**Hand-over after customer visit: folding crop sprayer**

The customer is a specialist maker of field and orchard sprayers who sells through farm dealers. Growers ask the dealers for something that treats wet slopes and small plots where a tractor can't go. They want a four-rotor spraying drone with folding arms. They plan 2,000 a year.

What they need:

- It carries 10 L (10 kg) of liquid and weighs no more than 25 kg at take-off, the limit of the class their growers fly in.
- It flies on the pack that they already sell and charge: 44.4 V, 16 Ah, 136 x 224 x 78 mm, 4.2 kg. The pack is changed in the field without tools.
- It stays up for 10 minutes at full take-off mass.
- For gusts and quick stops, short-term thrust is at least twice the full weight.
- It sprays anything from 1.5 to 2.2 L/min on one set of standard flat-fan tips.
- Folded, with its propellers on, it fits in 800 x 800 x 550 mm, the space left in a pickup beside the mixing tank.
- One person in work gloves opens and folds it without tools.
- It is filled from above with the pack in place, through an opening at least 55 mm across.
- Growers land on rough ground, so one skid may take the full weight first.
- It works outdoors from -20 to 50 °C, in spray mist and dust, and is hosed down daily. The main electronics need IP65. Everything that touches the liquid must stand up to common crop chemicals.
- Arms get broken. A dealer must be able to change one with hand tools and leave the other three in place.

The customer has no view on how any of this is done.

The designer's answer:

**What 25 kg asks of four rotors**

Each rotor holds up 25 x 9.81 / 4 = 61 N in hover. I design for 150 N each at full thrust, 600 N against a weight of 245 N, and that 150 N sizes the arms.

The pack fixes the propeller. I estimate 19 A per drive in hover with a 686 mm propeller. Pump and electronics add 1.7 A, which makes 77.7 A. Ten minutes then take 13.0 Ah of the 16. A 560 mm propeller would fold more easily, but hover power grows as the diameter shrinks: 76 x 686/560 = 93 A, and ten minutes would all but empty the pack. So it is 686 mm, with motors 710 mm from the centre. Neighbouring shafts stand 1,004 mm apart and the discs clear each other by 318 mm.

The motor is a bought direct-drive outrunner, 150 rpm/V, rated 2.5 N m and 5.35 N m at peak. Hover needs about 1.9 N m and full thrust 4.7 N m at 5,400 rpm. That speed takes 5,400/150 = 36 V, which leaves 8.4 V for losses in pack, leads and winding. Two 6900 bearings carry the shaft.

**An arm that folds without play**

I first consider folding the arms down. From fold to motor is 395 mm and the arms lie 398 mm above the ground, so the motor's axis would end 3 mm off the ground, with the nozzle pointing inward through the skids. I fold sideways instead, by 132 degrees about an upright bolt 26 mm beside the tube's axis. The four arms lie round the body, and each drive snaps into a clip on the next hinge. Lift has no moment about an upright pivot, so it can't swing the arm open.

It still bends the joint, with 150 N x 0.395 m = 59 N m. A toggle latch is quick, but it wears: 0.1 mm of slack across the 38 mm end face moves the motor by 1 mm. I use a ribbed sleeve on an M36 x 2 thread. Its 1:12 cone wedges a 44 mm tongue of the inner hinge onto the outer tube, and more than a turn is left to take up wear. An O-ring brakes it against working loose. Both hinge halves are milled from 6061-T6, with tube seats and pivot bored last, in one clamping, so that they line up, and then anodised.

The inner tube is 6061-T6, 30 x 1.5 mm, because it is cross drilled and squeezed in the body. At the body's edge it sees 150 N x 602 mm / 912 mm³ = 99 MPa. The outer tube is bought carbon, 73 g where aluminium would weigh 127 g. The drive's leads run inside, through the hollow hinge.

The blades pivot too, and lie back over the arm when folded.

**Ten litres between the legs**

The tank hangs low between the legs, and the pack lies on its flat top. A pack on the roof would reach 452 + 78 = 530 mm before tray and straps, and would have to come off before the canopy could. Under the body it slides out to the rear over an 8 mm stop, once its plug is pulled and two straps are undone. The tank's nose runs forward past the camera, so that the 58 mm filler opening has free air above it.

That nose decides the process. A blown tank would thin out there, so I mould it rotationally in HDPE with a 3 mm wall. Sixteen blind bosses welded into the wall carry tray, pump, radar and mounts without a leak path.

A diaphragm pump feeds one nozzle under each rotor, where the downwash carries the spray. Four 110-015 tips at 0.59 L/min and 3 bar give 1.36 L/min at 1 bar and 2.55 L/min at 3.5 bar.

The legs are 7075-T6 tube, 15 x 1.5 mm, leaning 18 degrees. With 245 N on one skid, 106 mm outside the socket's mouth, each of its two legs bends with 13 N m: 13,000/196 mm³ = 66 MPa. Their holes near the sockets lie on the neutral axis.

**A body that clamps and seals**

Two ribbed PA6-GF30 halves clamp the four arms. The distribution board sits in a sump in the lower one, and the flight controller on an aluminium plate above. Silicone in the seam, a foam seal under the canopy, rubber rings round its screws, grommets, and slit rubber bungs in the tubes keep water out. A valve drains the sump.

Each speed controller sits under its motor in a die-cast aluminium housing. A pad of 1,040 mm², squeezed to 1.1 mm, passes its heat to the finned cover: 0.0011/(3 x 0.00104) = 0.35 K/W. At 8,000 a year, casting pays for dies and gives fins, bosses and tube clamp in one shot. Castings and mouldings get draft and even walls, and the holes that must line up are drilled in jigs. Tubes are sawn, battery tray and radar bracket laser cut and folded. Canopy and skirt are moulded in coloured ASA.

**Building and mending it**

Legs go on the lower body first, then the finished arms are laid in and plugged to the board, and the upper body is screwed down. Electronics and canopy follow. The fitted-out tank rises between the legs, and clamps, skids and hoses close the frame. Propellers go on last, before the battery is plugged in.

To change an arm, the dealer takes off pack, canopy and controller plate, unplugs the leads, pulls off the hose, removes one root bolt and slackens that arm's flank screws. The arm draws out. The sealant there has to be renewed.

**Where it stands against the brief**

- Liquid, 10 L: about 10.3 L as drawn, but the moulding's wall and shrinkage can use up those 3%, so it isn't shown until a first tank is filled. If that falls short, the mould must grow.
- Take-off mass, 25 kg: I estimate 14.7 kg empty with pack and wiring, so 24.7 kg. The margin is thin, and the missing fuses come off it, so the limit isn't shown; to be weighed. Any excess must come out of the castings.
- The customer's pack, changed without tools: met in layout, though as it lifts over the stop it clears the body's drain valve by only about 2 mm and may brush the pump's cable. The stop must be lower and the cable tied higher.
- Ten minutes: met by calculation at room temperature, with 19% of the charge left. At -20 °C a cold lithium pack loses more than that, so there it is missed unless the pack goes in warm; how warm is to be tested.
- Thrust: 600/245 = 2.4 times the weight by calculation, to be tested. It draws about 300 A through a 150 A connector, so it is for seconds only, and the flight controller must then cut it back. How long connector and pack can bear it has yet to be asked of maker and customer.
- Spray, 1.5 to 2.2 L/min: the tips cover it; the pump's flow under pressure is to be tested.
- Folded size: met, about 705 x 680 x 470 mm with propellers.
- No tools, gloves on: met in layout, with eight turns per sleeve, then a slide. Gloved handling is to be tried.
- Filling: met. A 50 mm mouth would fall 5 mm short of the 55 asked for; the neck's 62 mm bore leaves room for more, so it is cut to 58 mm.
- One-skid landing: the legs hold the weight at rest, with 66 MPa against a yield of about 500, but the innermost M4 insert of that leg socket sees roughly 0.8 kN, and more at touchdown. Its pull-out load has to be worked out and tested; if it is too low, through bolts must replace the inserts.
- IP65: designed for the body only, to be tested. The four canopy screws come up inside the foam seal, where bare holes would let water in. So each has a rubber ring, squeezed by a quarter in a recess of the upper body where the canopy's post stands on it. Arms and drives drain instead of sealing, and rely on potting and coated windings when hosed. The motors' open 6900 bearings must become sealed ones.
- Chemicals and temperature: the tank is HDPE and its caps PP, but the liquid also meets polyurethane hoses, acetal fittings, EPDM and foam seals, a nylon pump, nylon rod mounts and anodised aluminium drop rods. Those are the doubtful ones; soak, cold and heat tests are due, and EPDM, which oily concentrates swell, must give way to FKM.
- Arm change: met in layout; drawing a tube out of the sealed seam is to be tried.

The hinge worries me most. I estimate 75 MPa in its worst pivot eye at full thrust, against about 110 MPa for moist nylon. A factor of 1.5 is too little for a part that keeps 25 kg in the air, so both halves are 6061-T6, which yields at about 275 MPa: 275/75 = 3.7. They still need load and fatigue tests. The lock sleeve and the body halves also carry the arms, but are nylon and outside that sum: their stress and creep have to be worked out before release. The hinges weigh twice what nylon would, which leaves 0.3 kg in hand instead of 0.6. Anodising keeps the carbon tube from corroding them; whether it lasts where the tongue rubs on that tube is to be tried, and so is whether a gloved hand can draw the tongue tight, as it bends less than nylon. The leads bend over a lip of the inner half at every fold, and a metal lip can chafe them through: its edge is rounded smooth before anodising, and whether their braid lasts there is to be tried. The gap beside the tongue must also stay within 0.15 mm, or the tongue can twist. The drive feeds have no fuses, which is a miss, and the battery plug is the only hard isolation. A shorted lead could start a fire, so each feed needs a 125 A slow fuse at the board, a quarter above the speed controllers' 100 A peak, so that no gust blows it. Where four of them fit on the 84 mm board, among its upright plugs, has to be worked out. Nobody should reach between turning propellers for that plug: the stop command comes through the flight controller, so a watchdog ends that unit's pulses if it freezes, and the speed controllers are set to stop when the pulses do. Both are to be tried with the propellers off. With four rotors, losing one means losing the aircraft. That stays open: the customer has yet to be asked whether it needs a parachute, for which there is no mass left.

To the buyer: the model that follows doesn't have the four fuses yet. It won't be released for flight without them and a stop proven by that trial.

design.py (build123d, millimetres) builds the pieces and their assembly, and ends with product, the parts list, where each made piece names the folder of its shop programs. Its other words: bodies: what moves as one, the first standing still; joins: how the copies of a body hold; joints: a tree, each at 0 in the pose drawn; stops: copies that meet at the end of a range; order: each copy with the way it comes from, and how far; show: about six seconds of the product at work; carries: the load of its use; yearly: how many are made in a year; spec: the ratings, loads, sizes and flows of such a product; drives: what moves each axis; tools: tool points with their payload; balances: it walks, flies, swims or balances; harnesses: wires and cables with their ends, holds and runs, cut to length. Part 1 of 4:

FILE: design.py
"""Folding four-rotor crop sprayer, 10 litres. The nose points to -y; arms 1 to 4 stand at 45, 135, 225 and 315 degrees."""
import functools
import math

from build123d import *


DRAFT, BORE_DRAFT, CAST_DRAFT = 1.0, 0.6, 3.0
SHUT_OFF = 3.5  # the lean of a notch's sides, where a mould's halves shut on each other
COVE = 1.5  # the radius between the walls inside body and skirt
CLEAR = {3: 3.4, 4: 4.5}  # clearance holes for M3 and M4
INSERT_LENGTH, INSERT_HEAD, M4_WASHER = {3: 5, 4: 8}, 1, 0.8
LEAD_IN = 0.6  # the chamfer on the arm tubes' ends and in the mouth of each seat

# Skeleton
ARM_Z, MOTOR_R, HINGE_R = 398, 710, 315
ARM_ANGLES = (45, 135, 225, 315)
PIVOT_Y, FOLD = 26, 132
TUBE_D, TUBE_WALL = 30, 1.5
TUBE_BORE = TUBE_D - 2 * TUBE_WALL

# Canopy and skirt, from the plane of the arms. A plan is the distance to the side, front, rear, front corner and rear corner faces.
SHELL = 2.5
RIM_PLAN = (100, 114, 124, 119, 131)
CANOPY_LEVELS = [(0, RIM_PLAN), (19, (95, 113, 122, 117, 128)), (62, (56, 107, 110, 103, 108))]
ROOF = [(-125, 27, 29, 38), (-100, 35, 38, 40), (-60, 35, 45, 43), (0, 34, 53, 46), (50, 36, 54, 47), (95, 39, 49, 46), (135, 32, 35, 44)]  # y, shoulder, crown, half width of the crown
SKIRT_DEPTH, CHIN_DEPTH = 23.5, 30
FLANK_RECESS, RECESS_Y = 2.4, (-40, 52)
COLLAR_D, COLLAR_LENGTH, COLLAR_R = 34, 14, (121, 121, 109, 109)
SHELL_SCREWS, SHELL_HOLE = [(x, y) for y in (-93, 101) for x in (-30, 30)], 3.8  # from below, through skirt and body into the canopy
SCREW_SEAL, SCREW_CORD, SCREW_SEAL_ROOM = 4, 1, 0.75  # an O-ring round each of them, squeezed in a recess of the upper body by the canopy's post
CAMERA_W, CAMERA_H, CAMERA_DEPTH, CAMERA_Z, LAMP_X = 88, 22, 27, -2, 31
CAMERA_SCREWS = [(-15, -7), (15, -7)]  # x, z
GRILLE_W, GRILLE_H, GRILLE_DEPTH, GRILLE_PITCH = 58, 9, 17, 7
PLUG_W, PLUG_H, PLUG_Z, PLUG_SCREW, STATUS_H, STATUS_Z = 28, 13, -6.7, 19.5, 10, 7.2  # the battery's socket in the tail, and the status lamp over it

# Centre body: two ribbed halves that clamp the four arms between them, with silicone in the seam
BODY_PLAN, BODY_H, WALL, RIB = (84, 104, 112, 108, 120), 21, 3, 1.6
WELL_R, CHANNEL, SUMP_R, SUMP_DEPTH, SUMP_LIP, SUMP_DRAIN = 50, 28, 45, 46, 2.5, 8
ROOT_R, ROOT_BOLT_R, ROOT_HOLE, ROOT_BOSS = 53, 69, 4.1, 24.5
PILOT_D, PILOT_DEPTH, PILOT_BOSS_W, PILOT_BOSS_END = 2.3, 7.5, 6, 10  # blind holes for the tapping screws of camera and socket, and their bosses, from the wall's outer face
FLANK_R, FLANK_Y, MOUTH_SCREW, FLANK_BOSS = 84.5, 23.8, 7.5, 12
SADDLE_D, SEAM_GAP, SADDLE_LAND, LAND_D = TUBE_D - 0.06, 0.2, 1, 24
BOARD_R, BOARD_Z, BOARD_T = 42, -36, 2.0
BOARD_SCREWS = [(35, 0), (0, 35), (-35, 0), (0, -35)]
DRIVE_SOCKET_R, MAIN_PADS, MAIN_PAD_HOLE, OUTLETS = 32, [(7, 19), (-7, 19)], 5.8, [(-19, 6), (-19, -6)]
PACK_VOLTS, DRIVE_AMPS, PHASE_AMPS, PUMP_AMPS, MODULE_AMPS = 44.4, 19, 25, 1.4, 0.3  # hovering at 25 kg
PACK_AMPS = 4 * DRIVE_AMPS + PUMP_AMPS + MODULE_AMPS
PLATE_T, PLATE_SCREWS = 2.5, [(-28, -64), (28, -64), (-14, 98), (14, 98)]
PLATE_HALF = [(35, -84), (35, -52), (25, -42), (25, 44), (44, 44), (44, 91), (20, 91), (20, 103)]
PLATE_CORNER = 4
GROMMET_HOLE, CAMERA_HOLE, SPRAY_GROMMET, METER_GROMMET, RADAR_GROMMET = 16, 10, (-18, 79), (18, 79), (-12, -71)
PUMP_CABLE, SENSOR_CABLE, SIGNAL_CABLE, DRIVE_BUNDLE = 5.7, 3.9, 2.6, 9.8
BUNG_T, BUNG_SLIT, BUNG_WAYS = 6, 0.6, [((7, 2.5), DRIVE_BUNDLE), ((-7, 4), SIGNAL_CABLE), ((-7, -5), 1.1)]  # for the leads of drive, satellite antenna and whip aerial
FC_SIZE, PMU_SIZE, RECEIVER_SIZE, TAPE = (46, 73, 18.5), (88, 44, 15.5), (46, 26, 11), 1
PMU_Y, RECEIVER_Y, FC_PORT_PITCH, FC_PORT_Z = 69, -70, 12, 8

# Fold joint, along the arm from the pivot
SOCKET_LENGTH, INNER_STOP, TONGUE, OUTER_STOP, BARREL_END = 48, 3, 44, 4, 67
LOCK_D, LOCK_PITCH, LOCK_TRAVEL, SLEEVE_FROM, SLEEVE_LENGTH = 36, 2, 34, 14, 53
BARREL_THREAD, SLEEVE_RELIEF, HINGE_SEAT = 48.2, 37.2, TUBE_D + 0.25
HINGE_BORE, HINGE_COLLAR, CONE_D, COLLAR_END, PAD_Z = 26, 38, 40, 11, 20.2  # the last is the height of the inner half's flats, which the cross bolts bear on
TAPER, WEDGE = 1 / 24, 0.02  # the sleeve's self-locking 1:12 cone wedges the inner half's tongue onto the outer tube, and has more than a turn left to take up wear
LOCK_RING, LOCK_CORD, RING_GROOVE = 34, 2, 2.6  # an O-ring brakes the sleeve over its last five turns
SPLIT_Y, SPLIT_GAP = 0.35, 0.05  # the tongue's edges bear on the outer half, so that it can't twist in the sleeve
LEAF, LEAF_PITCH, KNUCKLE_R, KNUCKLE_FOOT, GUSSET, PIVOT_HOLE = 4.5, 4.75, 6.8, 4, 20, 5.1
EYE_T = 6  # the inner half's upper and lower eyes, each held between two leaves of the outer half
KNUCKLE_WEB, KNUCKLE_ROOT = 2.2, 2.8  # the web that joins the backs of the outer half's leaves, and the radius at its root
HINGE_BOLTS, AERIAL_X, OUTER_PIN_X = (-39, -25), -11, 24
CLIP_BOLT, CLIP_HALF, LUG_T, JAW_T, JAW_THROAT = (-7, -26), 12, 3.2, 1.6, 5
HOSE_CLIP_R, HOSE_Z, CLIP_W = (222, 448), -27, 6

# Drive, from the motor's axis
POD_D, DECK_Z, FLOOR_Z, CAST_WALL = 76, 12, -17, 2.5
CLAMP_MOUTH, TUBE_END, CLAMP_GAP = -81, -42, 0.5
RIVET_X, RIVET_HOLE, CLAMP_R = CLAMP_MOUTH + 24.8, 4.2, TUBE_D / 2 + CAST_WALL
CLAMP_SCREWS, EAR_TOP, EAR_BOTTOM = [(x, y) for x in (-73, -58) for y in (-21, 21)], 5, -7
POD_SCREWS, MOTOR_PILOT = [(18, -23), (18, 23)], 25
MOTOR_SCREWS = [(18 * math.cos(math.radians(a)), 18 * math.sin(math.radians(a))) for a in ARM_ANGLES]
PHASE_X, ESC_X, ESC_SIZE, ESC_TOP, DRAIN_D = 27, -7, (38, 40, 14.5), 5, 3.4
ESC_SCREWS, ESC_EAR = [(ESC_X, -24.5), (ESC_X, 24.5)], 2
GAP_PAD, GAP_PAD_X, GAP_PAD_ROOM = (28, 38, 1.5), -12, 1.1  # carries the speed controller's heat into the cover's fins, 0.35 K/W
PEG_Y, PEG_D = 44, 7  # the peg that the stowage clip takes
LENS_W, LENS_H = 34, 12
BELL_D, SEAT_Z, SHAFT_D, BEARING_Z = 74, 45, 10, (16, 33)

# Propeller: four M3 on a 31 circle round a 10 pilot
HUB_SCREWS = [(15.5 * math.cos(math.radians(a)), 15.5 * math.sin(math.radians(a))) for a in ARM_ANGLES]
BLADE_PIVOT, HUB_BASE, HUB_BLOCK, HUB_H, HUB_PLATE, ROOT_T = 31, 7.5, 14, 19.5, 3, 9.5
SPACER_D, WASHER_D, WASHER_T, WAVE_T = 12, 20, 1, 0.25  # each blade turns on a clamped spacer between nylon washers; lift and a wave spring both press it up against the plate
BLADE_Z = HUB_H - WASHER_T - ROOT_T / 2
HUB_END = BLADE_PIVOT + WASHER_D / 2
HUB_OUTLINE, HUB_CORNER = [(HUB_END, -9), (HUB_END, 9), (14, 16), (-14, 16), (-HUB_END, 9), (-HUB_END, -9), (-14, -16), (14, -16)], 10
SHANK_T, EYE_GROOVE, BLUNT_TO = 5.8, (10.6, 12.6, 2.9), 96  # the grooves that keep the eye's walls even: radii and depth; the neck's full section becomes an aerofoil by that radius
BLADE = [(42, 16, -16, 5.7, 0), (54, 16.7, -16.7, 5.7, 0), (63, 18, -22, 5.8, 8), (73, 20, -29, 5.8, 15.5), (83, 21.5, -34, 5.5, 20.5), (96, 23, -37, 4.9, 22.5), (120, 24, -34, 4.3, 21),
         (150, 23, -30, 3.8, 18), (190, 21, -25, 3.3, 14.5), (240, 18, -19, 2.8, 11.5), (295, 15, -13, 2.2, 9.5), (337, 12, -9, 1.8, 8)]  # radius, leading edge, trailing edge, thickness, pitch angle
WINGLET = [(340, 11, -9, 2, 8, 1.2), (343, 7, -9, 2.4, 8, 5.5)]  # the same, and the droop

# Drop rod and nozzle: two M3, 28.4 apart
ROD_X, ROD_D, ROD_BORE, ROD_TOP, ROD_LENGTH, ROD_PITCH = 9, 12, 8, -61, 99, 1
ROD_THREAD, NOZZLE_THREAD, ROD_SEAL, ROD_SEAL_ROOM = 24, 10, 4, 3
ROD_SCREWS = [(ROD_X, -14.2), (ROD_X, 14.2)]
PORT_Z, PORT_LENGTH, FITTING_ANGLE, FITTING_LENGTH = -52, 14, 45, 20

# Landing gear, along the leg from the skid's axis
LEG_D, LEG_WALL, LEG_LEAN, LEG_MID, LEG_HALF = 15, 1.5, 18, -6, 50
SKID_X, SKID_Z, SKID_LENGTH, CUSHION_LENGTH = 200, 14, 414, 38
LEG_FROM, LEG_LENGTH, BRACE_AT = 9, 368, 193
FITTING_D, FITTING_FLAT, TEE_BOLT, CLAMP_BOLT, SOCKET_BOLT = 20.4, 10.5, 26, -16, -20
FLANGE_T, FLANGE_SCREWS, SIDE_TEE_EYE = 4, [(73, -18), (73, 18)], (59, 0)

# Tank, from the floor
TANK_WALL, TANK_EDGE = 3, 10
TANK_LEVELS = [(257, (108, 135, 160, 140, 148)), (178, (133, 148, 190, 158, 180)), (125, (116, 108, None, 126, 156)), (80, (76, 36, 88, 66, 112))]  # underside
TANK_TOP, TANK_BOTTOM = TANK_LEVELS[0][0], TANK_LEVELS[-1][0]
FILLER_Y, NOSE_TOP, NOSE_R, NOSE_CHIN, NOSE_SLOPE = -192, 268, 50, (-170, 176), 22
BEAD_AT, BEAD_D, BEAD_HALF = (-139, 262), 20, 50
FILLER_D, CAP_D = 68, 81
OUTLET_Y, OUTLET_D, OUTLET_CAP_D = 50, 30, 44
NECK_H, NECK_PITCH, NECK_DEPTH, NECK_FLANK, NECK_PLAY, NECK_TURNS, NECK_THREAD_END, NECK_START = 18, 6, 2.5, 15, 0.5, 1.3, -5, 20  # both necks' container thread: one whole turn bears, and the cap's chamfered lead runs free
LEDGE_X, LEDGE_Z, MOUNT_X = 95, 205, 108
BOSS_D, BOSS_FLANGE_D, BOSS_FLANGE, BOSS_DEPTH = 10, 16, 2, 11
NUT_FLANGE = BOSS_FLANGE + INSERT_HEAD
FILLER_GASKET, FILLER_ROOM, OUTLET_GASKET, OUTLET_ROOM = 3, 2, 2, 1.7  # free and squeezed
BATTERY_SIZE, BATTERY_Y, TRAY_T, TRAY_WALL, TRAY_LIP, TRAY_STOP, BEND_R = (136, 224, 78), 32, 2, 48, 18, 8, 2
TRAY_SCREWS, TRAY_LIPS, STRAP_Y, STRAP_T = [(x, y) for y in (-68, 96) for x in (-77, 77)], (-22, 50), (-42, 70), 2
RADAR_SIZE, RADAR_SCREW_X, RADAR_NUT_Y, RADAR_DROP = (70, 48, 16), 15, 20, 26
BRACKET_W, BRACKET_BEND, BRACKET_END, BRACKET_LEG = 46, -8, 29, 35
COMPASS_SIZE = (20, 20, 8)  # behind the radar's bracket, 200 from the nearest drive lead
PUMP_FEET = [(x, y) for y in (-8, 38) for x in (-32, 32)]
PUMP_AXIS, PUMP_PORT_Y, LINE_X, METER_Y, METER_HALF, ELBOW_REACH = 27, -42, 64, 32, 28, 22
TEE_EYE, TEE_EYE_H, TEE_DROP, TEE_REACH, MAIN_TEE = 12, 15, 12, 21, (-48, -16)


# ---------------------------------------------------------------- features that the pieces share
def slope(degrees):
    return math.tan(math.radians(degrees))


def polar(r, degrees, across=0):
    c, s = math.cos(math.radians(degrees)), math.sin(math.radians(degrees))
    return r * c - across * s, r * s + across * c


def both_sides(half):
    """A whole outline from its right half."""
    return [*half, *[(-x, y) for x, y in reversed(half)]]


def oblong(x0, x1, y0, y1):
    return [(x1, y0), (x1, y1), (x0, y1), (x0, y0)]


def octagon(plan):
    side, front, rear, fore, aft = plan
    fore, aft = fore * math.sqrt(2), aft * math.sqrt(2)
    return both_sides([(fore - front, -front), (side, side - fore), (side, aft - side), (aft - rear, rear)])


def inset(points, by):
    """An anticlockwise outline with each side moved inward."""
    out = []
    for a, b, c in zip([points[-1], *points], points, [*points[1:], points[0]]):
        u, v = (Vector(*b) - Vector(*a)).normalized(), (Vector(*c) - Vector(*b)).normalized()
        k = by / (1 + u.dot(v))
        out.append((b[0] - k * (u.Y + v.Y), b[1] + k * (u.X + v.X)))
    return out


def profile(points, r=0, z=0):
    face = Face(Wire.make_polygon([(x, y, z) for x, y in points]))
    return face.fillet_2d(r, face.vertices()) if r else face


def slab(points, z0, z1, r=0):
    return Solid.extrude(profile(points, r, z0), (0, 0, z1 - z0))


def drafted(points, z0, z1, r=0, draft=DRAFT):
    """An outline at z0 that narrows toward z1."""
    prism = slab(points, z0, z1, r)
    return prism.draft([f for f in prism.faces() if abs(f.normal_at().Z) < 0.5], Plane((0, 0, z0), z_dir=(0, 0, z1 - z0)), draft)


def boss(at, z0, z1, d, draft=DRAFT):
    """A drafted post or core pin from its root z0 to its tip z1, d across at the tip."""
    h = abs(z1 - z0)
    return Solid.make_cone(d / 2 + h * slope(draft), d / 2, h, Plane((*at, z0), x_dir=(0.8, 0.6, 0), z_dir=(0, 0, z1 - z0)))


def rod(a, b, d):
    way = Vector(b) - Vector(a)
    return Solid.make_cylinder(d / 2, way.length, Plane(a, z_dir=way))


def post(at, z0, z1, d):
    return rod((*at, z0), (*at, z1), d)


def block(x0, x1, y0, y1, z0, z1):
    return Solid.make_box(abs(x1 - x0), abs(y1 - y0), abs(z1 - z0), Plane((min(x0, x1), min(y0, y1), min(z0, z1))))


def turned(points):
    """A profile of (radius, z) revolved about Z."""
    return Solid.revolve(Face(Wire.make_polygon([(r, 0, z) for r, z in points])), 360, Axis.Z)


def creases(part):
    """The edges at which two faces meet at an angle, from the lowest up."""
    normals = {}
    for face in part.faces():
        for edge in face.edges():
            normals.setdefault(edge, []).append(face.normal_at(edge @ 0.5))
    return sorted((edge for edge, pair in normals.items() if pair[0].dot(pair[-1]) < 0.995), key=lambda edge: [round(v, 1) for v in edge @ 0.5][::-1])


def coved(room, rim, r=COVE):
    """A pocket with its corners rounded, all but those of its open face at the height rim."""
    return room.fillet(r, [edge for edge in creases(room) if abs((edge @ 0.5).Z - rim) > 0.01])


def insert_hole(at, z, way, m):
    """The seat of a heat-set insert, with room for the screw's tip behind it."""
    deep = INSERT_LENGTH[m]
    return Pos(*at, z) * turned([(0, 0), (m / 2 + 0.5, 0), (m / 2 + 0.5, way * deep), (m / 2 + 0.2, way * deep), (m / 2 + 0.2, way * (deep + 2)), (0, way * (deep + 2))])


def hole(at, along, d, depth, pitch=0, floor=0, reamed=False, sunk=0):
    """A hole that is drilled after moulding, casting or sawing, then tapped if it has a pitch, or reamed, and countersunk so deep. At the depth floor the drill's cone leaves a shoulder."""
    return {"at": at, "along": along, "d": d, "depth": depth, "pitch": pitch, "floor": floor, "reamed": reamed, "sunk": sunk, "drill": round(d - pitch, 1) if pitch else round(d - 0.35 * reamed, 2)}


def bored_seat(at, along, d, depth, reamed=False, sunk=LEAD_IN):
    return hole(at, along, d, depth, floor=depth, reamed=reamed, sunk=sunk)


def mouth(d, deep=LEAD_IN):
    """The chamfer of a bore that runs along +z."""
    return turned([(0, 0), (d / 2 + deep, 0), (d / 2 - deep, 2 * deep), (0, 2 * deep)])


def drilled(holes):
    bores = [rod(Vector(h["at"]) - Vector(h["along"]), Vector(h["at"]) + Vector(h["along"]) * h["depth"], h["d"]) for h in holes]
    for h in holes:
        if h["floor"]:
            r, z = h["drill"] / 2, h["floor"]
            bores.append(Plane(h["at"], z_dir=h["along"]).location * turned([(0, 0), (r, 0), (r, z), (0, z + r * slope(31))]))
        if h["sunk"]:
            bores.append(Plane(h["at"], z_dir=h["along"]).location * mouth(h["d"], h["sunk"]))
    return bores


DOWN, UP = (0, 0, -1), (0, 0, 1)
CUT, KEEP = Mode.SUBTRACT, Mode.INTERSECT
O = (0, 0)
ALONG_X = Plane.YZ.location  # outlines in (y, z), heights along +x
FRONT = Plane.XZ.location  # outlines in (x, z), heights along -y
OVER = Rot(180, 0, 0)


# ---------------------------------------------------------------- canopy and skirt
def roof(drop):
    """All that lies under the canopy's roof: a raised crown between two shoulders."""
    sections = []
    for y, shoulder, crown, w in ROOF:
        rise = crown - shoulder
        half = [(112, shoulder - 6), (88, shoulder - 1.5), (w + 20, shoulder + 0.5), (w + 7, shoulder + 0.06 * rise), (w - 7, shoulder + 0.6 * rise), (w / 2, shoulder + 0.92 * rise)]
        line = [Vector(x, y, z - drop) for x, z in [*half, (0, crown), *[(-x, z) for x, z in reversed(half)]]]
        top = Edge.make_spline(line, parameters=[0, 24, 42, 55, 70, 88, 112, 136, 154, 169, 182, 200, 224])
        corners = [line[-1], Vector(-112, y, -10), Vector(112, y, -10), line[0]]
        sections.append(Wire([top, *(Edge.make_line(a, b) for a, b in zip(corners, corners[1:]))]))
    return Solid.make_loft(sections)


def flank_recesses(wall, z):
    """The sunken panel in each side, from the rim to that height."""
    x, (front, rear) = RIM_PLAN[0] - FLANK_RECESS - wall, RECESS_Y
    recess = drafted([(x, front), (x + 8, front - 16), (x + 8, rear + 16), (x, rear)], 0, z, 0, -6 if z > 0 else -BORE_DRAFT)
    return [recess, recess.mirror(Plane.YZ)]


@functools.cache
def canopy_body(wall):
    """The canopy as a solid, or the room inside it."""
    sections = []
    for z, plan in CANOPY_LEVELS:
        lean = (1.3, 1, 1, 1.05, 1.1) if z else (1,) * 5
        sections.append(profile(octagon([v - wall * k for v, k in zip(plan, lean)]), 16 - wall, z).outer_wire())
    solid = (Solid.make_loft(sections, True) & roof(wall)).solid()
    return solid.fillet(7 - wall, solid.faces().sort_by(SortBy.AREA)[-2:].sort_by(Axis.Z)[-1].edges()).cut(*flank_recesses(wall, 19))


def shell_openings():
    """Holes for the arms' collars, the camera and its grille, and the socket and lamp in the tail, half in the canopy and half in the skirt."""
    holes = [rod((*polar(100, a), 0), (*polar(230, a), 0), COLLAR_D) for a in ARM_ANGLES]
    chin = CAMERA_Z - CAMERA_H / 2
    for w, low, high, y0, y1 in ((CAMERA_W, chin, chin + CAMERA_H, 106, 170), (GRILLE_W, chin - GRILLE_H, 1, 106, 170), (PLUG_W, PLUG_Z - PLUG_H / 2, STATUS_Z + STATUS_H / 2 + 0.3, -170, -116)):
        side, sill = w / 2 + 0.3, low - 0.3
        holes.append(FRONT * slab(both_sides([(side, sill), (side - sill * slope(SHUT_OFF), 0), (side, high + 0.3)]), y0, y1))
    return holes


def make_canopy():
    lip = inset(octagon(BODY_PLAN), 1.8)
    with BuildPart() as inside:
        add(drafted(lip, BODY_H + 2, 50, 8, -BORE_DRAFT))  # the lip that presses the seal
        add(drafted(inset(lip, 1.2), BODY_H + 2, 50, 6.8, BORE_DRAFT), mode=CUT)
        for at in SHELL_SCREWS:
            add(boss(at, 50, BODY_H, 9, BORE_DRAFT))
            add([insert_hole(at, BODY_H, 1, 3), boss(at, BODY_H, 50, 2.8, BORE_DRAFT)], mode=CUT)
    with BuildPart() as canopy:
        add(canopy_body(0))
        add(canopy_body(SHELL).cut(inside.part), mode=CUT)
        add(shell_openings(), mode=CUT)
    return canopy.part


def skirt_body(wall):
    """The skirt as a solid, or the room inside it."""
    underside = [(140, 5), (-140, 5), (-140, wall - CHIN_DEPTH), (-84, wall - CHIN_DEPTH), (-62, wall - SKIRT_DEPTH), (140, wall - SKIRT_DEPTH)]
    solid = (drafted(inset(octagon(RIM_PLAN), wall), 0, -40, 16 - wall, 4) & ALONG_X * slab(underside, -120, 120)).solid()
    return (coved(solid, 0) if wall else solid).cut(*flank_recesses(0.7 * wall, -CHIN_DEPTH))


def skirt_mouth():
    return drafted(both_sides([(44, -82), (56, -70), (90, -70), (95.5, -64.5), (95.5, 58), (56, 72), (40, 90)]), -20, -34, 3, 3)


def skirt_wells():
    return [boss(at, -CHIN_DEPTH, -SKIRT_DEPTH, 7.5) for at in SHELL_SCREWS[:2]]


def make_skirt():
    with BuildPart() as skirt:  # parted from the canopy at the arms, so that the canopy lifts off
        add(skirt_body(0))
        add(skirt_body(SHELL), mode=CUT)
        add(skirt_mouth(), mode=CUT)
        add([boss(at, 1 - CHIN_DEPTH, -BODY_H, 12) for at in SHELL_SCREWS[:2]])
        add(skirt_wells(), mode=CUT)
        add([post(at, -BODY_H, -SKIRT_DEPTH, SHELL_HOLE) for at in SHELL_SCREWS], mode=CUT)
        add(shell_openings(), mode=CUT)
    return skirt.part


# ---------------------------------------------------------------- tank
FACING = [((0, 180), 0), ((270,), 1), ((90,), 2), ((225, 315), 3), ((45, 135), 4)]  # directions of a plan's five sizes


def facet(angle, upper, lower):
    """The plane that faces that way through two (distance, height) points."""
    return Plane((*polar(upper[0], angle), upper[1]), x_dir=(*polar(1, angle - 90), 0), z_dir=(*polar(upper[1] - lower[1], angle), lower[0] - upper[0]))


def faceted(core, planes, wall):
    """The solid behind the planes, with rounded edges, less a wall."""
    for plane in planes:
        core = core.split(plane.offset(-TANK_EDGE), Keep.BOTTOM)
    return core.offset_3d([], TANK_EDGE - wall, kind=Kind.ARC)


def ridge(neck, turns, play=0):
    """A neck's right-hand thread, turn by turn. With play it is the groove in the cap, which bears on the thread's lower flank."""
    r, lean = neck / 2, slope(NECK_FLANK)
    half = (NECK_PITCH - NECK_PLAY) / 4 + NECK_DEPTH / 2 * lean
    low, high = -0.5, NECK_DEPTH + play
    section = [(r + low, low * lean - half), (r + high, high * lean - half), (r + high, half - high * lean + play), (r + low, half - low * lean + play)]
    tooth, starts = Face(Wire.make_polygon([(x, 0, z) for x, z in section])), [*range(1, math.ceil(turns)), turns]
    return [Pos(0, 0, NECK_THREAD_END - start * NECK_PITCH) * Rot(0, 0, NECK_START - 360 * (start % 1))
            * Solid.sweep(tooth, Edge.make_helix(NECK_PITCH, (start - k) * NECK_PITCH, r), is_frenet=True) for k, start in enumerate(starts)]


FILLER = Pos(0, FILLER_Y, NOSE_TOP + NECK_H + FILLER_ROOM)
OUTLET = Pos(0, OUTLET_Y, TANK_BOTTOM - NECK_H - OUTLET_ROOM) * Rot(0, 0, 35) * OVER
CHIN = Plane((0, *NOSE_CHIN), x_dir=(1, 0, 0), z_dir=(0, -slope(NOSE_SLOPE), -1))
REAR_SLOPE = facet(90, (TANK_LEVELS[1][1][2], TANK_LEVELS[1][0]), (TANK_LEVELS[3][1][2], TANK_BOTTOM))
PUMP_SEAT = REAR_SLOPE.location * Pos(0, 62, 0)  # y runs down the slope
METER_EYE = (LINE_X - 15, METER_Y - 17)
TANK_NUTS = {  # z points out of the tank
    "mount": [Pos(x, LEG_MID + y, LEDGE_Z) * OVER for x in (MOUNT_X, -MOUNT_X) for y in (-LEG_HALF, LEG_HALF)],
    "tray": [Pos(*at, TANK_TOP) for at in TRAY_SCREWS],
    "pump": [PUMP_SEAT * Pos(*at) for at in [*PUMP_FEET, METER_EYE]],
    "radar": [CHIN.location * Pos(x, RADAR_NUT_Y) for x in (-RADAR_SCREW_X, RADAR_SCREW_X)],
    "tee": [Pos(*MAIN_TEE, TANK_BOTTOM) * OVER],
}


@functools.cache
def tank_body(wall):
    """The tank as a solid, or the room inside it."""
    belly = [Plane.XY.offset(TANK_TOP), Plane((0, 0, TANK_BOTTOM), z_dir=(0, 0, -1))]
    for angles, k in FACING:
        line = [(plan[k], z) for z, plan in TANK_LEVELS if plan[k]]
        belly += [facet(a, upper, lower) for a in angles for upper, lower in zip(line, line[1:])]
    r = NOSE_R - TANK_EDGE
    snout = drafted(both_sides([(r - 5, FILLER_Y - r), (r + 26, -20)]), NOSE_TOP, 120, r - 2, -8)
    nose = [Plane.XY.offset(NOSE_TOP), CHIN, Plane((0, -100, 0), z_dir=(0, 1, 0)), Plane((0, FILLER_Y + NOSE_R, NOSE_TOP), z_dir=(0, 1, 2))]
    with BuildPart() as body:
        add(faceted(block(-200, 200, -200, 200, 0, 300), belly, wall))
        add(faceted(snout, nose, wall))
        fillet(creases(body.part), 6 + wall)
        for y in (LEG_MID - LEG_HALF, LEG_MID + LEG_HALF):  # a ledge over each clamp
            pocket = block(LEDGE_X - wall, 170, y - 19 - wall, y + 19 + wall, 40, LEDGE_Z + wall)
            pocket = pocket.fillet(5 + wall, pocket.edges())
            add([pocket, pocket.mirror(Plane.YZ)], mode=CUT)
        fillet(creases(body.part), 6 - wall)
        add(post((0, FILLER_Y), NOSE_TOP - 10, NOSE_TOP + NECK_H - wall, FILLER_D - 2 * wall))
        add(post((0, OUTLET_Y), TANK_BOTTOM + 10, TANK_BOTTOM - NECK_H + wall, OUTLET_D - 2 * wall))
        fillet(creases(body.part)[1:-1], 1 + wall)
        bead = rod((wall - BEAD_HALF, *BEAD_AT), (BEAD_HALF - wall, *BEAD_AT), BEAD_D - 2 * wall)
        add(bead.fillet(BEAD_D / 2 - 1 - wall, bead.edges().filter_by(GeomType.CIRCLE)))  # turns what is spilt away from the battery
    return body.part


TANK_MOUTHS = [hole((0, FILLER_Y, NOSE_TOP + NECK_H), DOWN, 58, 8), hole((0, OUTLET_Y, TANK_BOTTOM - NECK_H), UP, 22, 8)]


def neck_threads():
    return [cap * turn for cap, neck in ((FILLER, FILLER_D), (OUTLET, OUTLET_D)) for turn in ridge(neck, NECK_TURNS)]


def make_tank():
    with BuildPart() as tank:
        add(tank_body(0))
        add(neck_threads())
        add(tank_body(TANK_WALL), mode=CUT)
        add(drilled(TANK_MOUTHS), mode=CUT)
        add([place * post(O, 1, -TANK_WALL - 1, BOSS_D) for places in TANK_NUTS.values() for place in places], mode=CUT)
    return tank.part


def make_tank_boss():
    floor = BOSS_FLANGE - INSERT_LENGTH[4]
    with BuildPart() as plug:
        add(slab(octagon((BOSS_FLANGE_D / 2 - 0.4,) * 5), 0, BOSS_FLANGE, 2))  # the flats take the welder's driver
        add(boss(O, 0, -BOSS_DEPTH, BOSS_D - 2 * BOSS_DEPTH * slope(BORE_DRAFT), BORE_DRAFT))
        fillet(faces().sort_by(Axis.Z)[0].edges(), 2)
        add([boss(O, BOSS_FLANGE, floor, 4.9, BORE_DRAFT), boss(O, floor, 2.5 - BOSS_DEPTH, 4.3, 5)], mode=CUT)
    return plug.part


# ---------------------------------------------------------------- propeller
def aerofoil(radius, lead, trail, thick, pitch, droop=0):
    """A cambered section with a blunt trailing edge, sheared to its pitch so that it leaves the mould."""
    points, full = [], min(max((BLUNT_TO - radius) / (BLUNT_TO - BLADE[1][0]), 0), 1)
    for k in range(-8, 9):
        u = 1 - math.cos(k * math.pi / 16)
        half = (thick - 0.3) * 1.3 * math.sqrt(u) * (1 - u) + 0.45 * u
        half += full * max(thick / 2 * math.sqrt(abs(1 - (2 * u - 1) ** 4)) - half, 0)
        y = lead + (trail - lead) * u
        camber = thick * u * (1 - u) * (1 - full)
        points.append(Vector(radius - BLADE_PIVOT, y, y * slope(pitch) + camber + math.copysign(half, k) - droop))
    return Wire([Edge.make_spline(points, parameters=list(range(17))), Edge.make_line(points[-1], points[0])])


def along_blade(section):
    """Neck, span and winglet, lofted through a section at each station."""
    return [Solid.make_loft([section(*row) for row in rows], ruled) for rows, ruled in ((BLADE[:2], True), (BLADE[1:6], False), (BLADE[5:], False), ([BLADE[-1], *WINGLET], True))]


@functools.cache
def make_propeller_blade_ccw():
    with BuildPart() as blade:
        heel, blend, (near, far, deep) = BLADE_PIVOT - HUB_BLOCK, BLADE[1][0] - BLADE_PIVOT, EYE_GROOVE
        eye = heel - 0.5
        add([drafted([(13, -heel), (blend, 0.2 - heel), (blend, heel - 0.2), (13, heel), (0, heel - 0.8), (0, 0.8 - heel)], 0, s * SHANK_T / 2) for s in (1, -1)])
        add([FRONT * slab([(eye, s * SHANK_T / 2), (blend, s * 0.3), (blend, s * SHANK_T / 2)], -20, 20) for s in (1, -1)], mode=CUT)  # the shank runs out into the neck
        add(along_blade(aerofoil))
        face = [(eye - 0.15, SHANK_T / 2 - 0.3), (eye - 1.6, ROOT_T / 2), (0, ROOT_T / 2)]
        add(turned([(eye - 0.1, 0), *face, *[(r, -z) for r, z in reversed(face)]]))
        add([side * turned([(near - 0.1, ROOT_T / 2), (near, ROOT_T / 2 - deep), (far, ROOT_T / 2 - deep), (far + 0.1, ROOT_T / 2)]) for side in (Pos(), OVER)], mode=CUT)
        add(post(O, -ROOT_T, ROOT_T, SPACER_D + 0.1), mode=CUT)
    return blade.part


def make_propeller_blade_cw():
    with BuildPart() as blade:
        add(make_propeller_blade_ccw())
        mirror(about=Plane.XZ, mode=Mode.REPLACE)
    return blade.part


def make_propeller_hub():
    with BuildPart() as hub:
        with BuildSketch():
            Polygon(*HUB_OUTLINE, align=None)
            fillet(vertices(), HUB_CORNER)
        extrude(amount=HUB_H)
        add([block(x, 3 * x, -20, 20, HUB_BASE, HUB_H) for x in (HUB_BLOCK, -HUB_BLOCK)], mode=CUT)  # the block between the blades stops them when folded
        add([post(at, 0, HUB_H, CLEAR[3]) for at in HUB_SCREWS], mode=CUT)
        add([post((x, 0), 0, HUB_BASE, 5) for x in (BLADE_PIVOT, -BLADE_PIVOT)], mode=CUT)
        add(turned([(0, 0), (SHAFT_D / 2 + 0.4, 0), (SHAFT_D / 2, 0.4), (SHAFT_D / 2, HUB_H), (0, HUB_H)]), mode=CUT)
    return hub.part


HUB_PLATE_HOLES = [(O, SHAFT_D), ((BLADE_PIVOT, 0), 5.2), ((-BLADE_PIVOT, 0), 5.2), *[(at, CLEAR[3]) for at in HUB_SCREWS]]


def make_hub_plate():
    with BuildPart() as plate:
        with BuildSketch():
            Polygon(*HUB_OUTLINE, align=None)
            fillet(vertices(), HUB_CORNER)
            for at, d in HUB_PLATE_HOLES:
                with Locations(at):
                    Circle(d / 2, mode=CUT)
        extrude(amount=HUB_PLATE)
    return plate.part


# ---------------------------------------------------------------- centre body
GEAR_INSERTS = [(s * x, LEG_MID + s * y) for s in (1, -1) for x, y in [*FLANGE_SCREWS, SIDE_TEE_EYE]]
MOUTHS = (BODY_PLAN[4], BODY_PLAN[4], BODY_PLAN[3], BODY_PLAN[3])
FLANK_SCREWS = [polar(r, a, hand * y) for a, end, hand in zip(ARM_ANGLES, MOUTHS, (1, -1, 1, -1))
                for r, y in ((ROOT_BOLT_R, -FLANK_Y), (FLANK_R, -FLANK_Y), (FLANK_R, FLANK_Y), (end - MOUTH_SCREW, FLANK_Y))]
ROOT_BOLTS = [polar(ROOT_BOLT_R, a) for a in ARM_ANGLES]
UNDERSIDE_INSERTS = [(at, z) for places, z in ((FLANK_SCREWS, FLANK_BOSS), (ROOT_BOLTS, ROOT_BOSS)) for at in places]  # set from below, so that the screws pull on their flanges


def body_room(way):
    """The well and the four bays between the arms."""
    floor = way * (BODY_H - WALL)
    with BuildPart() as room:
        add(drafted(inset(octagon(BODY_PLAN), WALL), 0, floor, 7))
        add([Rot(0, 0, a) * drafted(oblong(WELL_R, 140, -CHANNEL - WALL, CHANNEL + WALL), floor, 0, 5) for a in ARM_ANGLES], mode=CUT)
    return coved(room.solid(), 0)


def saddles(way):
    """The tubes' seats; each ends at a shoulder round the way for the leads. An arm draws out once its root bolt is out and its flank screws are slack."""
    seat = rod((WELL_R, 0, 0), (230, 0, 0), SADDLE_D) & drafted(oblong(ROOT_R - 0.3, 240, -20, 20), 0, way * BODY_H)
    seat = Rot(0, 0, ARM_ANGLES[0]) * seat.fuse(rod((WELL_R - 5, 0, 0), (ROOT_R + 5, 0, 0), TUBE_BORE - 2))
    y = BODY_PLAN[0] - SADDLE_D / math.sqrt(2) - SADDLE_LAND + LAND_D / 2
    seat = seat.fuse(rod((BODY_PLAN[0] - WALL - 1, y, 0), (230, y, 0), LAND_D))  # blunts the knife edge where the seat leaves the side wall aslant
    pair = [seat, seat.mirror(Plane.XZ)]
    return pair + [seat.mirror(Plane.YZ) for seat in pair]


def seam_gaps():
    """Beside each arm the halves stand apart, so that the flank screws squeeze the tube."""
    return [Rot(0, 0, a) * block(WELL_R - 5, 140, -CHANNEL - 10, CHANNEL + 10, -SEAM_GAP, SEAM_GAP) for a in ARM_ANGLES]


def shell_screw_ways(way):
    return [boss(at, -2 * way, way * BODY_H, SHELL_HOLE, BORE_DRAFT) for at in SHELL_SCREWS]


def lead_way():
    """For the camera's lead."""
    return rod((0, -160, 0), (0, -80, 0), CAMERA_HOLE)


def socket_notch():
    return drafted(oblong(-PLUG_W / 2 - 0.2, PLUG_W / 2 + 0.2, BODY_PLAN[2] - 8, 170), PLUG_Z - PLUG_H / 2 - 0.2, 0, 0, -SHUT_OFF)


def channel_cells(way, angle):
    """The pockets between the ribs behind an arm's saddle."""
    top, arm = way * BODY_H, Rot(0, 0, angle)
    with BuildPart() as channel:
        add(drafted(oblong(WELL_R + WALL + 1, 130, -CHANNEL, CHANNEL), top, way * WALL, 2.5))
        add(arm.inverse() * drafted(inset(octagon(BODY_PLAN), WALL + 0.5), top, 0, 7), mode=KEEP)
        add(rod((WELL_R, 0, 0), (135, 0, 0), TUBE_D + 2 * WALL).rotate(Axis.X, 90), mode=CUT)
    with BuildPart() as cells:
        add(coved(channel.solid(), top))
        add([drafted(oblong(r - RIB / 2, r + RIB / 2, -30, 30), top, 0, 0, -BORE_DRAFT) for r in (61, 77, 92)], mode=CUT)
        add([drafted(oblong(WELL_R, 135, y - RIB / 2, y + RIB / 2), top, 0, 0, -BORE_DRAFT) for y in (-10, 10)], mode=CUT)
        add(Pos(ROOT_BOLT_R, 0) * drafted(octagon((5.2,) * 5), 0, way * (BODY_H - 2)), mode=CUT)
    return [arm * cell for cell in cells.solids() if cell.volume > 60]


@functools.cache
def body_half(way):
    """What both halves have: a saddle for each arm, in a ribbed channel, and a raised bay between each two."""
    top = way * BODY_H
    cells = [cell for a in (ARM_ANGLES[0], ARM_ANGLES[3]) for cell in channel_cells(way, a)]
    with BuildPart() as half:
        add(drafted(octagon(BODY_PLAN), 0, top, 10))  # its edge is square, as a land for the canopy's seal or the leg sockets
        add(body_room(way), mode=CUT)
        add(saddles(way), mode=CUT)
        add([boss(at, top, 0, 9) for at in SHELL_SCREWS])
        add([boss(at, 0, 1.6 + 0.1 * way, 5.9 + 0.1 * way, 15) for at in SHELL_SCREWS], mode=CUT if way > 0 else Mode.ADD)  # cones that pilot the halves together
        add([lead_way(), *shell_screw_ways(way), *seam_gaps()], mode=CUT)
        add(cells + [cell.mirror(Plane.YZ) for cell in cells], mode=CUT)
    return half.part


def upper_well():
    return drafted(octagon((56, 54, 54, WELL_R - 2, WELL_R - 2)), BODY_H - WALL, BODY_H, 6, 3)


UPPER_BODY_HOLES = [*[hole((*at, BODY_H - 2), DOWN, ROOT_HOLE, 7) for at in ROOT_BOLTS], hole((0, BODY_PLAN[2], STATUS_Z), (0, -1, 0), 7, WALL + 3)]


def upper_body_moulding():
    with BuildPart() as body:
        add(body_half(1))
        add([upper_well(), *[post(at, 0, WALL, CLEAR[4]) for at in FLANK_SCREWS]], mode=CUT)
        add([boss(at, BODY_H, WALL, 9.2, BORE_DRAFT) for at in FLANK_SCREWS], mode=CUT)  # room for the washers
        add([boss(at, WALL, BODY_H, 8) for at in PLATE_SCREWS[:2]] + [boss(at, BODY_H - 1, BODY_H - 9, 8) for at in PLATE_SCREWS[2:]])
        add([insert_hole(at, BODY_H, -1, 3) for at in PLATE_SCREWS], mode=CUT)
        add([boss(at, BODY_H - 7, WALL + 1, 3.1, BORE_DRAFT) for at in PLATE_SCREWS[:2]], mode=CUT)
        add([boss(at, BODY_H, BODY_H - SCREW_SEAL_ROOM, SCREW_SEAL + 2 * SCREW_CORD - 0.1, BORE_DRAFT) for at in SHELL_SCREWS], mode=CUT)  # grips the ring while the canopy is off
    return body.part


def make_upper_body():
    with BuildPart() as body:
        add(upper_body_moulding())
        add(drilled(UPPER_BODY_HOLES), mode=CUT)
    return body.part


def sump(wall):
    """The well's floor, let down for the distribution board and its upright plugs."""
    return coved(drafted(octagon((SUMP_R + WALL + 0.5 - wall,) * 5), WALL - BODY_H, wall - SUMP_DEPTH, 9 - wall), WALL - BODY_H, COVE + WALL - wall)


def flank_screw_ways():
    return [boss(at, 0, INSERT_LENGTH[4] - FLANK_BOSS, CLEAR[4]) for at in FLANK_SCREWS]


def pilot_boss(x, z, face):
    """The boss behind a tapping screw's hole in the front or rear wall, whose outer face lies at y = face."""
    ends = sorted(math.copysign(abs(face) - depth, face) for depth in (WALL / 2, PILOT_BOSS_END))
    return drafted(oblong(x - PILOT_BOSS_W / 2, x + PILOT_BOSS_W / 2, *ends), z + 4, 1 - BODY_H, COVE, -DRAFT)


@functools.cache
def lower_body_moulding():
    with BuildPart() as body:
        add(body_half(-1))
        add(sump(0))
        add(sump(WALL), mode=CUT)
        for z, r in ((-BODY_H, COVE), (WALL - BODY_H, SUMP_LIP)):  # where the sump leaves the floor, below and above
            floor = faces().filter_by(Plane.XY).filter_by_position(Axis.Z, z - 0.01, z + 0.01).sort_by(SortBy.AREA)[-1]
            fillet(floor.inner_wires().sort_by(SortBy.LENGTH)[-1].edges(), r)
        add([boss(at, -1, -FLANK_BOSS, 9) for at in FLANK_SCREWS] + [boss(at, 4 - BODY_H, -ROOT_BOSS, 9.2) for at in ROOT_BOLTS])
        add([boss(at, 1 - BODY_H, 12 - BODY_H, 9.5) for at in GEAR_INSERTS] + [boss(at, 1 - SUMP_DEPTH, BOARD_Z, 7.5) for at in BOARD_SCREWS])
        add([pilot_boss(x, z, -BODY_PLAN[1]) for x, z in CAMERA_SCREWS])
        add([pilot_boss(x, PLUG_Z, BODY_PLAN[2]) for x in (PLUG_SCREW, -PLUG_SCREW)])
        add([insert_hole(at, -BODY_H, 1, 4) for at in GEAR_INSERTS] + flank_screw_ways(), mode=CUT)
        add([post(at, -z, INSERT_LENGTH[4] - z, 5) for at, z in UNDERSIDE_INSERTS], mode=CUT)
        add([insert_hole(at, BOARD_Z, -1, 3) for at in BOARD_SCREWS], mode=CUT)
        add([post(at, -BODY_H, WALL - BODY_H, GROMMET_HOLE) for at in (SPRAY_GROMMET, METER_GROMMET, RADAR_GROMMET)], mode=CUT)
        add([socket_notch(), post(O, -SUMP_DEPTH, WALL - SUMP_DEPTH, SUMP_DRAIN)], mode=CUT)
    return body.part


LOWER_BODY_HOLES = [*[hole((*at, INSERT_LENGTH[4] - ROOT_BOSS), UP, ROOT_HOLE, 4) for at in ROOT_BOLTS], *[hole((x, -BODY_PLAN[1], z), (0, 1, 0), PILOT_D, PILOT_DEPTH) for x, z in CAMERA_SCREWS],
                    *[hole((x, BODY_PLAN[2], PLUG_Z), (0, -1, 0), PILOT_D, PILOT_DEPTH) for x in (PLUG_SCREW, -PLUG_SCREW)]]


def make_lower_body():
    with BuildPart() as body:
        add(lower_body_moulding())
        add(drilled(LOWER_BODY_HOLES), mode=CUT)
    return body.part


SEAL_T, SEAL_EDGES = 3, [(inset(octagon(BODY_PLAN), 0.4), 9.6), (inset(octagon(BODY_PLAN), 5), 5)]


def make_canopy_seal():
    with BuildPart() as seal:
        with BuildSketch():
            add(profile(*SEAL_EDGES[0]))
            add(profile(*SEAL_EDGES[1]), mode=CUT)
        extrude(amount=SEAL_T)
    return seal.part


def make_distribution_board():
    with BuildPart() as board:
        with BuildSketch():
            Polygon(*octagon((BOARD_R,) * 5), align=None)
            with Locations(*BOARD_SCREWS):
                Circle(CLEAR[3] / 2, mode=CUT)
            with Locations(*MAIN_PADS):
                Circle(MAIN_PAD_HOLE / 2, mode=CUT)
        extrude(amount=BOARD_T)
    return board.part


def make_controller_plate():
    with BuildPart() as plate:  # bridges the well, and rings above the blades' 180 Hz
        with BuildSketch():
            Polygon(*both_sides(PLATE_HALF), align=None)
            fillet(vertices(), PLATE_CORNER)
            with Locations(*PLATE_SCREWS):
                Circle(CLEAR[3] / 2 + 0.2, mode=CUT)
        extrude(amount=PLATE_T)
    return plate.part


CAMERA_WALL, CAMERA_FACE, LENS_D, LAMP_D = 2, CAMERA_DEPTH - 3, 12, 14
EYES = [(0, LENS_D), (LAMP_X, LAMP_D), (-LAMP_X, LAMP_D)]


def camera_eyes():
    return [boss((x, 0), CAMERA_FACE - CAMERA_WALL, CAMERA_FACE + 1.5, d + 0.1) for x, d in EYES]


def camera_shell(wall):
    """The housing and the grille bar under it, or the room inside them."""
    hood = drafted(inset(oblong(-CAMERA_W / 2, CAMERA_W / 2, -CAMERA_H / 2, CAMERA_H / 2), wall), 0, CAMERA_FACE - wall if wall else CAMERA_DEPTH, 3 - 0.75 * wall)
    return hood.fuse(drafted(inset(oblong(-GRILLE_W / 2, GRILLE_W / 2, -CAMERA_H / 2 - GRILLE_H, 0), wall), 0, GRILLE_DEPTH - wall, 3 - 0.75 * wall))


def camera_wells():
    return [boss((x, z - CAMERA_Z), CAMERA_DEPTH, 2.5, 6.2, BORE_DRAFT) for x, z in CAMERA_SCREWS]


def make_camera_housing():
    face = CAMERA_FACE
    with BuildPart() as housing:
        add(camera_shell(0))
        with Locations((0, -CAMERA_H / 2 - GRILLE_H / 2)), GridLocations(GRILLE_PITCH, 0, 7, 1):
            add(block(-2, 2, -2.5, 2.5, GRILLE_DEPTH - 0.6, GRILLE_DEPTH), mode=CUT)
        add(block(-50, 50, -20, CAMERA_H / 2 - 2.2, face, CAMERA_DEPTH), mode=CUT)  # leaves a visor over the lenses
        add(camera_shell(CAMERA_WALL), mode=CUT)
        add([boss((x, 0), face, face + 1.5, d + 2.4) for x, d in EYES])
        add([boss((x, z - CAMERA_Z), face, 0, 10, BORE_DRAFT) for x, z in CAMERA_SCREWS])
        add(camera_wells() + [post((x, z - CAMERA_Z), 0, 3, CLEAR[3]) for x, z in CAMERA_SCREWS], mode=CUT)
        add(camera_eyes(), mode=CUT)
    return housing.part


# ---------------------------------------------------------------- arms and fold joints
INNER_LENGTH, OUTER_LENGTH = HINGE_R - INNER_STOP - ROOT_R, MOTOR_R + TUBE_END - HINGE_R - OUTER_STOP
AERIAL_HOLE, PIN_D, PIN_LENGTH = CLEAR[4], 3, 5


def cross_holes(places, d, along=DOWN):
    """Holes through both walls of a tube along X: (x, diameter) each."""
    return [hole(tuple(Vector(x, 0, 0) - Vector(along) * d / 2), along, size, d + 1) for x, size in places]


INNER_TUBE_HOLES = cross_holes([(ROOT_BOLT_R - ROOT_R, ROOT_HOLE), (HINGE_R + AERIAL_X - ROOT_R, AERIAL_HOLE), *[(HINGE_R + x - ROOT_R, CLEAR[3]) for x in HINGE_BOLTS]], TUBE_D)
OUTER_TUBE_HOLES = [hole((OUTER_PIN_X - OUTER_STOP, TUBE_D / 2, 0), (0, -1, 0), PIN_D, 4), hole((OUTER_LENGTH + RIVET_X - TUBE_END, 0, TUBE_D / 2), DOWN, RIVET_HOLE, 4)]


def tube(d, wall, length, holes, lead_in=0):
    with BuildPart() as piece:
        with BuildSketch(Plane.YZ):
            Circle(d / 2)
            Circle(d / 2 - wall, mode=CUT)
        extrude(amount=length)
        if lead_in:
            chamfer(edges().filter_by(GeomType.CIRCLE).group_by(SortBy.RADIUS)[-1], lead_in)
        if holes:
            add(drilled(holes), mode=CUT)
    return piece.part


def make_inner_tube():
    return tube(TUBE_D, TUBE_WALL, INNER_LENGTH, INNER_TUBE_HOLES, LEAD_IN)


def make_outer_tube():
    return tube(TUBE_D, TUBE_WALL, OUTER_LENGTH, OUTER_TUBE_HOLES, LEAD_IN)  # stock carbon tube; pin and rivet are drilled for through hinge and motor mount


def make_root_collar():
    r, bore = COLLAR_D / 2, TUBE_D / 2 - 0.35
    with BuildPart() as collar:
        add(turned([(bore, 0), (r + 0.2, 0), (r + 0.2, COLLAR_LENGTH - 3.5), (r - 0.6, COLLAR_LENGTH - 3.5), (r - 0.6, COLLAR_LENGTH),
                    (bore + LEAD_IN, COLLAR_LENGTH), (bore, COLLAR_LENGTH - LEAD_IN)]))
        with PolarLocations(r - 0.6, 24):
            add(block(-0.4, 0.6, -1, 1, COLLAR_LENGTH - 3.5, COLLAR_LENGTH - 0.5))
    return collar.part


BUNG_D = TUBE_BORE + 1


def bung_ways(leads):
    """A hole for each lead, slit to the rim."""
    return [post(at, 0, BUNG_T, d).fuse(Pos(*at) * Rot(0, 0, math.degrees(math.atan2(at[1], at[0]))) * block(0, BUNG_D / 2, -BUNG_SLIT / 2, BUNG_SLIT / 2, 0, BUNG_T)) for at, d in BUNG_WAYS[:leads]]


def bung(leads):
    """Is laid round so many leads and pushed into a tube's mouth, which shuts its slits: it grips them, and keeps out what enters at the fold."""
    with BuildPart() as plug:
        add(turned([(0, 0), (BUNG_D / 2, 0), (BUNG_D / 2 - 0.1, BUNG_T - 1.5), (TUBE_BORE / 2 - 0.6, BUNG_T), (0, BUNG_T)]))
        add(bung_ways(leads), mode=CUT)
    return plug.part


def make_single_bung():
    return bung(1)


def make_double_bung():
    return bung(2)


def make_triple_bung():
    return bung(3)


def comb(outline, heights, start, ends, t=LEAF):
    """Leaves of that outline at those heights, from the start to each end."""
    layers = [ALONG_X * slab(oblong(-40, 40, z - t / 2, z + t / 2), start, end) for z in heights for end in ends]
    return [s for layer in layers for s in (outline & layer).solids()]


TONGUE_SEAT = OUTER_STOP - 1.5
EYE_Z, END_LEAF_Z = 2 * LEAF_PITCH + (EYE_T - LEAF) / 2, 3 * LEAF_PITCH + EYE_T - LEAF

def cone(x, less=0):
    """The lock's cone so far from the pivot, as (radius, place)."""
    return CONE_D / 2 - (x - COLLAR_END) * TAPER - less, x


@functools.cache
def inner_hinge_blank():
    bore, collar, seat = HINGE_BORE / 2, HINGE_COLLAR / 2, TUBE_D / 2
    eye = post((0, PIVOT_Y), -20, 20, 2 * KNUCKLE_R)
    knuckle = eye.fuse(slab([(0, KNUCKLE_FOOT), (0, PIVOT_Y), (-4.6, PIVOT_Y + 4.6), (-GUSSET, 17), (-GUSSET, KNUCKLE_FOOT)], -20, 20))
    swell = turned([(0, -24), (17.6, -24), (CONE_D / 2 - 0.2, -14), (CONE_D / 2, 0), (0, 0)])  # carries the tongue's wall back into the socket
    tongue = turned([(0, 0), (CONE_D / 2, 0), cone(SLEEVE_FROM), cone(TONGUE - LEAD_IN), cone(TONGUE, LEAD_IN), (0, TONGUE)])
    lug = slab([(0, -8), (-16, -8), (-16, -18), (-11, CLIP_BOLT[1] - 4.5), (0, CLIP_BOLT[1] - 5)], -20, 20)
    with BuildPart() as hinge:
        add(ALONG_X * turned([(0, -SOCKET_LENGTH), (17.5, -SOCKET_LENGTH), (18, -14), (collar - 0.3, -14), (collar, 0), (0, 0)]))
        add(ALONG_X * (swell & block(-30, 0, -30, 30, -24, 0)))
        add(ALONG_X * slab(oblong(-5, 5, -PAD_Z, PAD_Z), -SOCKET_LENGTH, 0))
        add(comb(knuckle, [-EYE_Z, 0, EYE_Z], 0, (-SOCKET_LENGTH, 10)))
        add(comb(eye, [-EYE_Z, EYE_Z], 0, (-10, 10), EYE_T))
        add(comb(lug, [s * (CLIP_HALF + LUG_T / 2) for s in (-1, 1)], 0, (-20,), LUG_T))
        add(ALONG_X * (tongue & drafted(oblong(-30, SPLIT_Y - SPLIT_GAP, -30, 30), 0, TONGUE, 0, BORE_DRAFT)))
        add(ALONG_X * turned([(0, -SOCKET_LENGTH), (HINGE_SEAT / 2 + LEAD_IN, -SOCKET_LENGTH), (seat - 0.1, HINGE_SEAT / 2 - seat + 0.1 + LEAD_IN - SOCKET_LENGTH), (seat - 0.1, -INNER_STOP),
                              (seat - 0.55, -INNER_STOP), (seat - 0.05, TONGUE), (0, TONGUE)]), mode=CUT)
        add(ALONG_X * (turned([(bore, -INNER_STOP), (seat + 1, -INNER_STOP), (seat + 1, 0), (bore + 1, 0), (bore, -1)]) & block(1, 20, -20, 20, -INNER_STOP, 0)))  # keeps the leads off the tube's end as the arm folds; its edge is rounded smooth before anodising
    return hinge.part


LEAF_TOP = END_LEAF_Z + LEAF / 2
PIVOT_BORE = hole((0, PIVOT_Y, LEAF_TOP), DOWN, PIVOT_HOLE, 2 * LEAF_TOP + 1)
INNER_HINGE_HOLES = [bored_seat((-SOCKET_LENGTH, 0, 0), (1, 0, 0), HINGE_SEAT, SOCKET_LENGTH - INNER_STOP, sunk=0), bored_seat((TONGUE, 0, 0), (-1, 0, 0), TUBE_D, TONGUE - TONGUE_SEAT, sunk=0),
                     PIVOT_BORE, *[hole((*CLIP_BOLT, s * (CLIP_HALF + LUG_T + 1)), (0, 0, -s), CLEAR[3], 6) for s in (1, -1)],
                     *[hole((x, 0, s * PAD_Z), (0, 0, -s), d, 7) for s in (1, -1) for x, d in [(AERIAL_X, AERIAL_HOLE), *[(x, CLEAR[3]) for x in HINGE_BOLTS]]]]


def make_inner_hinge():
    with BuildPart() as hinge:
        add(inner_hinge_blank())
        add(drilled(INNER_HINGE_HOLES), mode=CUT)
    return hinge.part


def outer_hinge_cores():
    """The way for the leads, and the tube's seat before it is drilled."""
    return [ALONG_X * boss(O, 0, OUTER_STOP, HINGE_BORE, 20), ALONG_X * boss(O, BARREL_END, OUTER_STOP, TUBE_D - 1.25, BORE_DRAFT)]


def tongue_room():
    return ALONG_X * drafted(oblong(-60, SPLIT_Y, -30, 30), 0, TONGUE + 0.3, 0, BORE_DRAFT)


def knuckle_root():
    """The radius between the knuckle's back and the lock's cone, as a whole ring."""
    step = turned([(0, COLLAR_END - KNUCKLE_WEB), (PIVOT_Y, COLLAR_END - KNUCKLE_WEB), (PIVOT_Y, COLLAR_END), cone(COLLAR_END), cone(SLEEVE_FROM), (0, SLEEVE_FROM)])
    corner = step.edges().filter_by(GeomType.CIRCLE).filter_by_position(Axis.Z, COLLAR_END - 0.01, COLLAR_END + 0.01).sort_by(SortBy.RADIUS)[0]
    return ALONG_X * step.fillet(KNUCKLE_ROOT, [corner])


@functools.cache
def outer_hinge_blank():
    collar, thread, groove = HINGE_COLLAR / 2, LOCK_D / 2, BARREL_THREAD - RING_GROOVE
    knuckle = post((0, PIVOT_Y), -20, 20, 2 * KNUCKLE_R).fuse(slab([(0, KNUCKLE_FOOT), (COLLAR_END, KNUCKLE_FOOT), (COLLAR_END, PIVOT_Y + KNUCKLE_R + 0.3), (0, PIVOT_Y + KNUCKLE_R)], -20, 20))
    web = knuckle.fuse(knuckle_root()) & block(COLLAR_END - KNUCKLE_WEB, SLEEVE_FROM, KNUCKLE_FOOT, 40, -20, 20)
    with BuildPart() as hinge:
        add(ALONG_X * turned([(0, 0), (collar - 0.2, 0), (collar, COLLAR_END), cone(COLLAR_END), cone(groove), (LOCK_RING / 2, groove), (LOCK_RING / 2, BARREL_THREAD), (thread, BARREL_THREAD),
                              (thread, BARREL_END - 3), (HINGE_SEAT / 2 + 0.8, BARREL_END), (0, BARREL_END)]))
        add(comb(knuckle, [-END_LEAF_Z, -LEAF_PITCH, LEAF_PITCH, END_LEAF_Z], SLEEVE_FROM, (-10,)))
        add(comb(web, [0], SLEEVE_FROM, (-10,), 2 * LEAF_TOP))
        add(tongue_room(), mode=CUT)
        add(outer_hinge_cores(), mode=CUT)
    return hinge.part


OUTER_HINGE_HOLES = [bored_seat((BARREL_END, 0, 0), (-1, 0, 0), HINGE_SEAT, BARREL_END - OUTER_STOP, sunk=0), PIVOT_BORE,
                     hole((OUTER_PIN_X, CONE_D / 2, 0), (0, -1, 0), PIN_D, 7)]


def make_outer_hinge():
    with BuildPart() as hinge:
        add(outer_hinge_blank())
        add(drilled(OUTER_HINGE_HOLES), mode=CUT)
    return hinge.part


SLEEVE_HOLES = [hole((0, 0, SLEEVE_LENGTH), DOWN, LOCK_D, SLEEVE_LENGTH - SLEEVE_RELIEF + 2 * LOCK_PITCH, LOCK_PITCH)]


def lock_sleeve_moulding():
    r, core, grip = HINGE_COLLAR / 2 + 3, (LOCK_D - LOCK_PITCH) / 2, SLEEVE_LENGTH - 13
    seat = [(cone(SLEEVE_FROM + z, WEDGE)[0] + flare, z) for z, flare in ((SLEEVE_RELIEF, 0), (2, 0), (0, 1.2))]
    with BuildPart() as sleeve:
        add(turned([(r, 0), (r - 0.9, grip), (r - 1.5, grip + 0.6), (r - 3.2, SLEEVE_LENGTH), (core - 0.2, SLEEVE_LENGTH), (core, SLEEVE_RELIEF + 1), *seat]))
        with PolarLocations(r - 0.8, 24):
            add(drafted(oblong(-0.8, 1.6, -1.5, 1.5), 0, grip - 3, 0, BORE_DRAFT))
    return sleeve.part
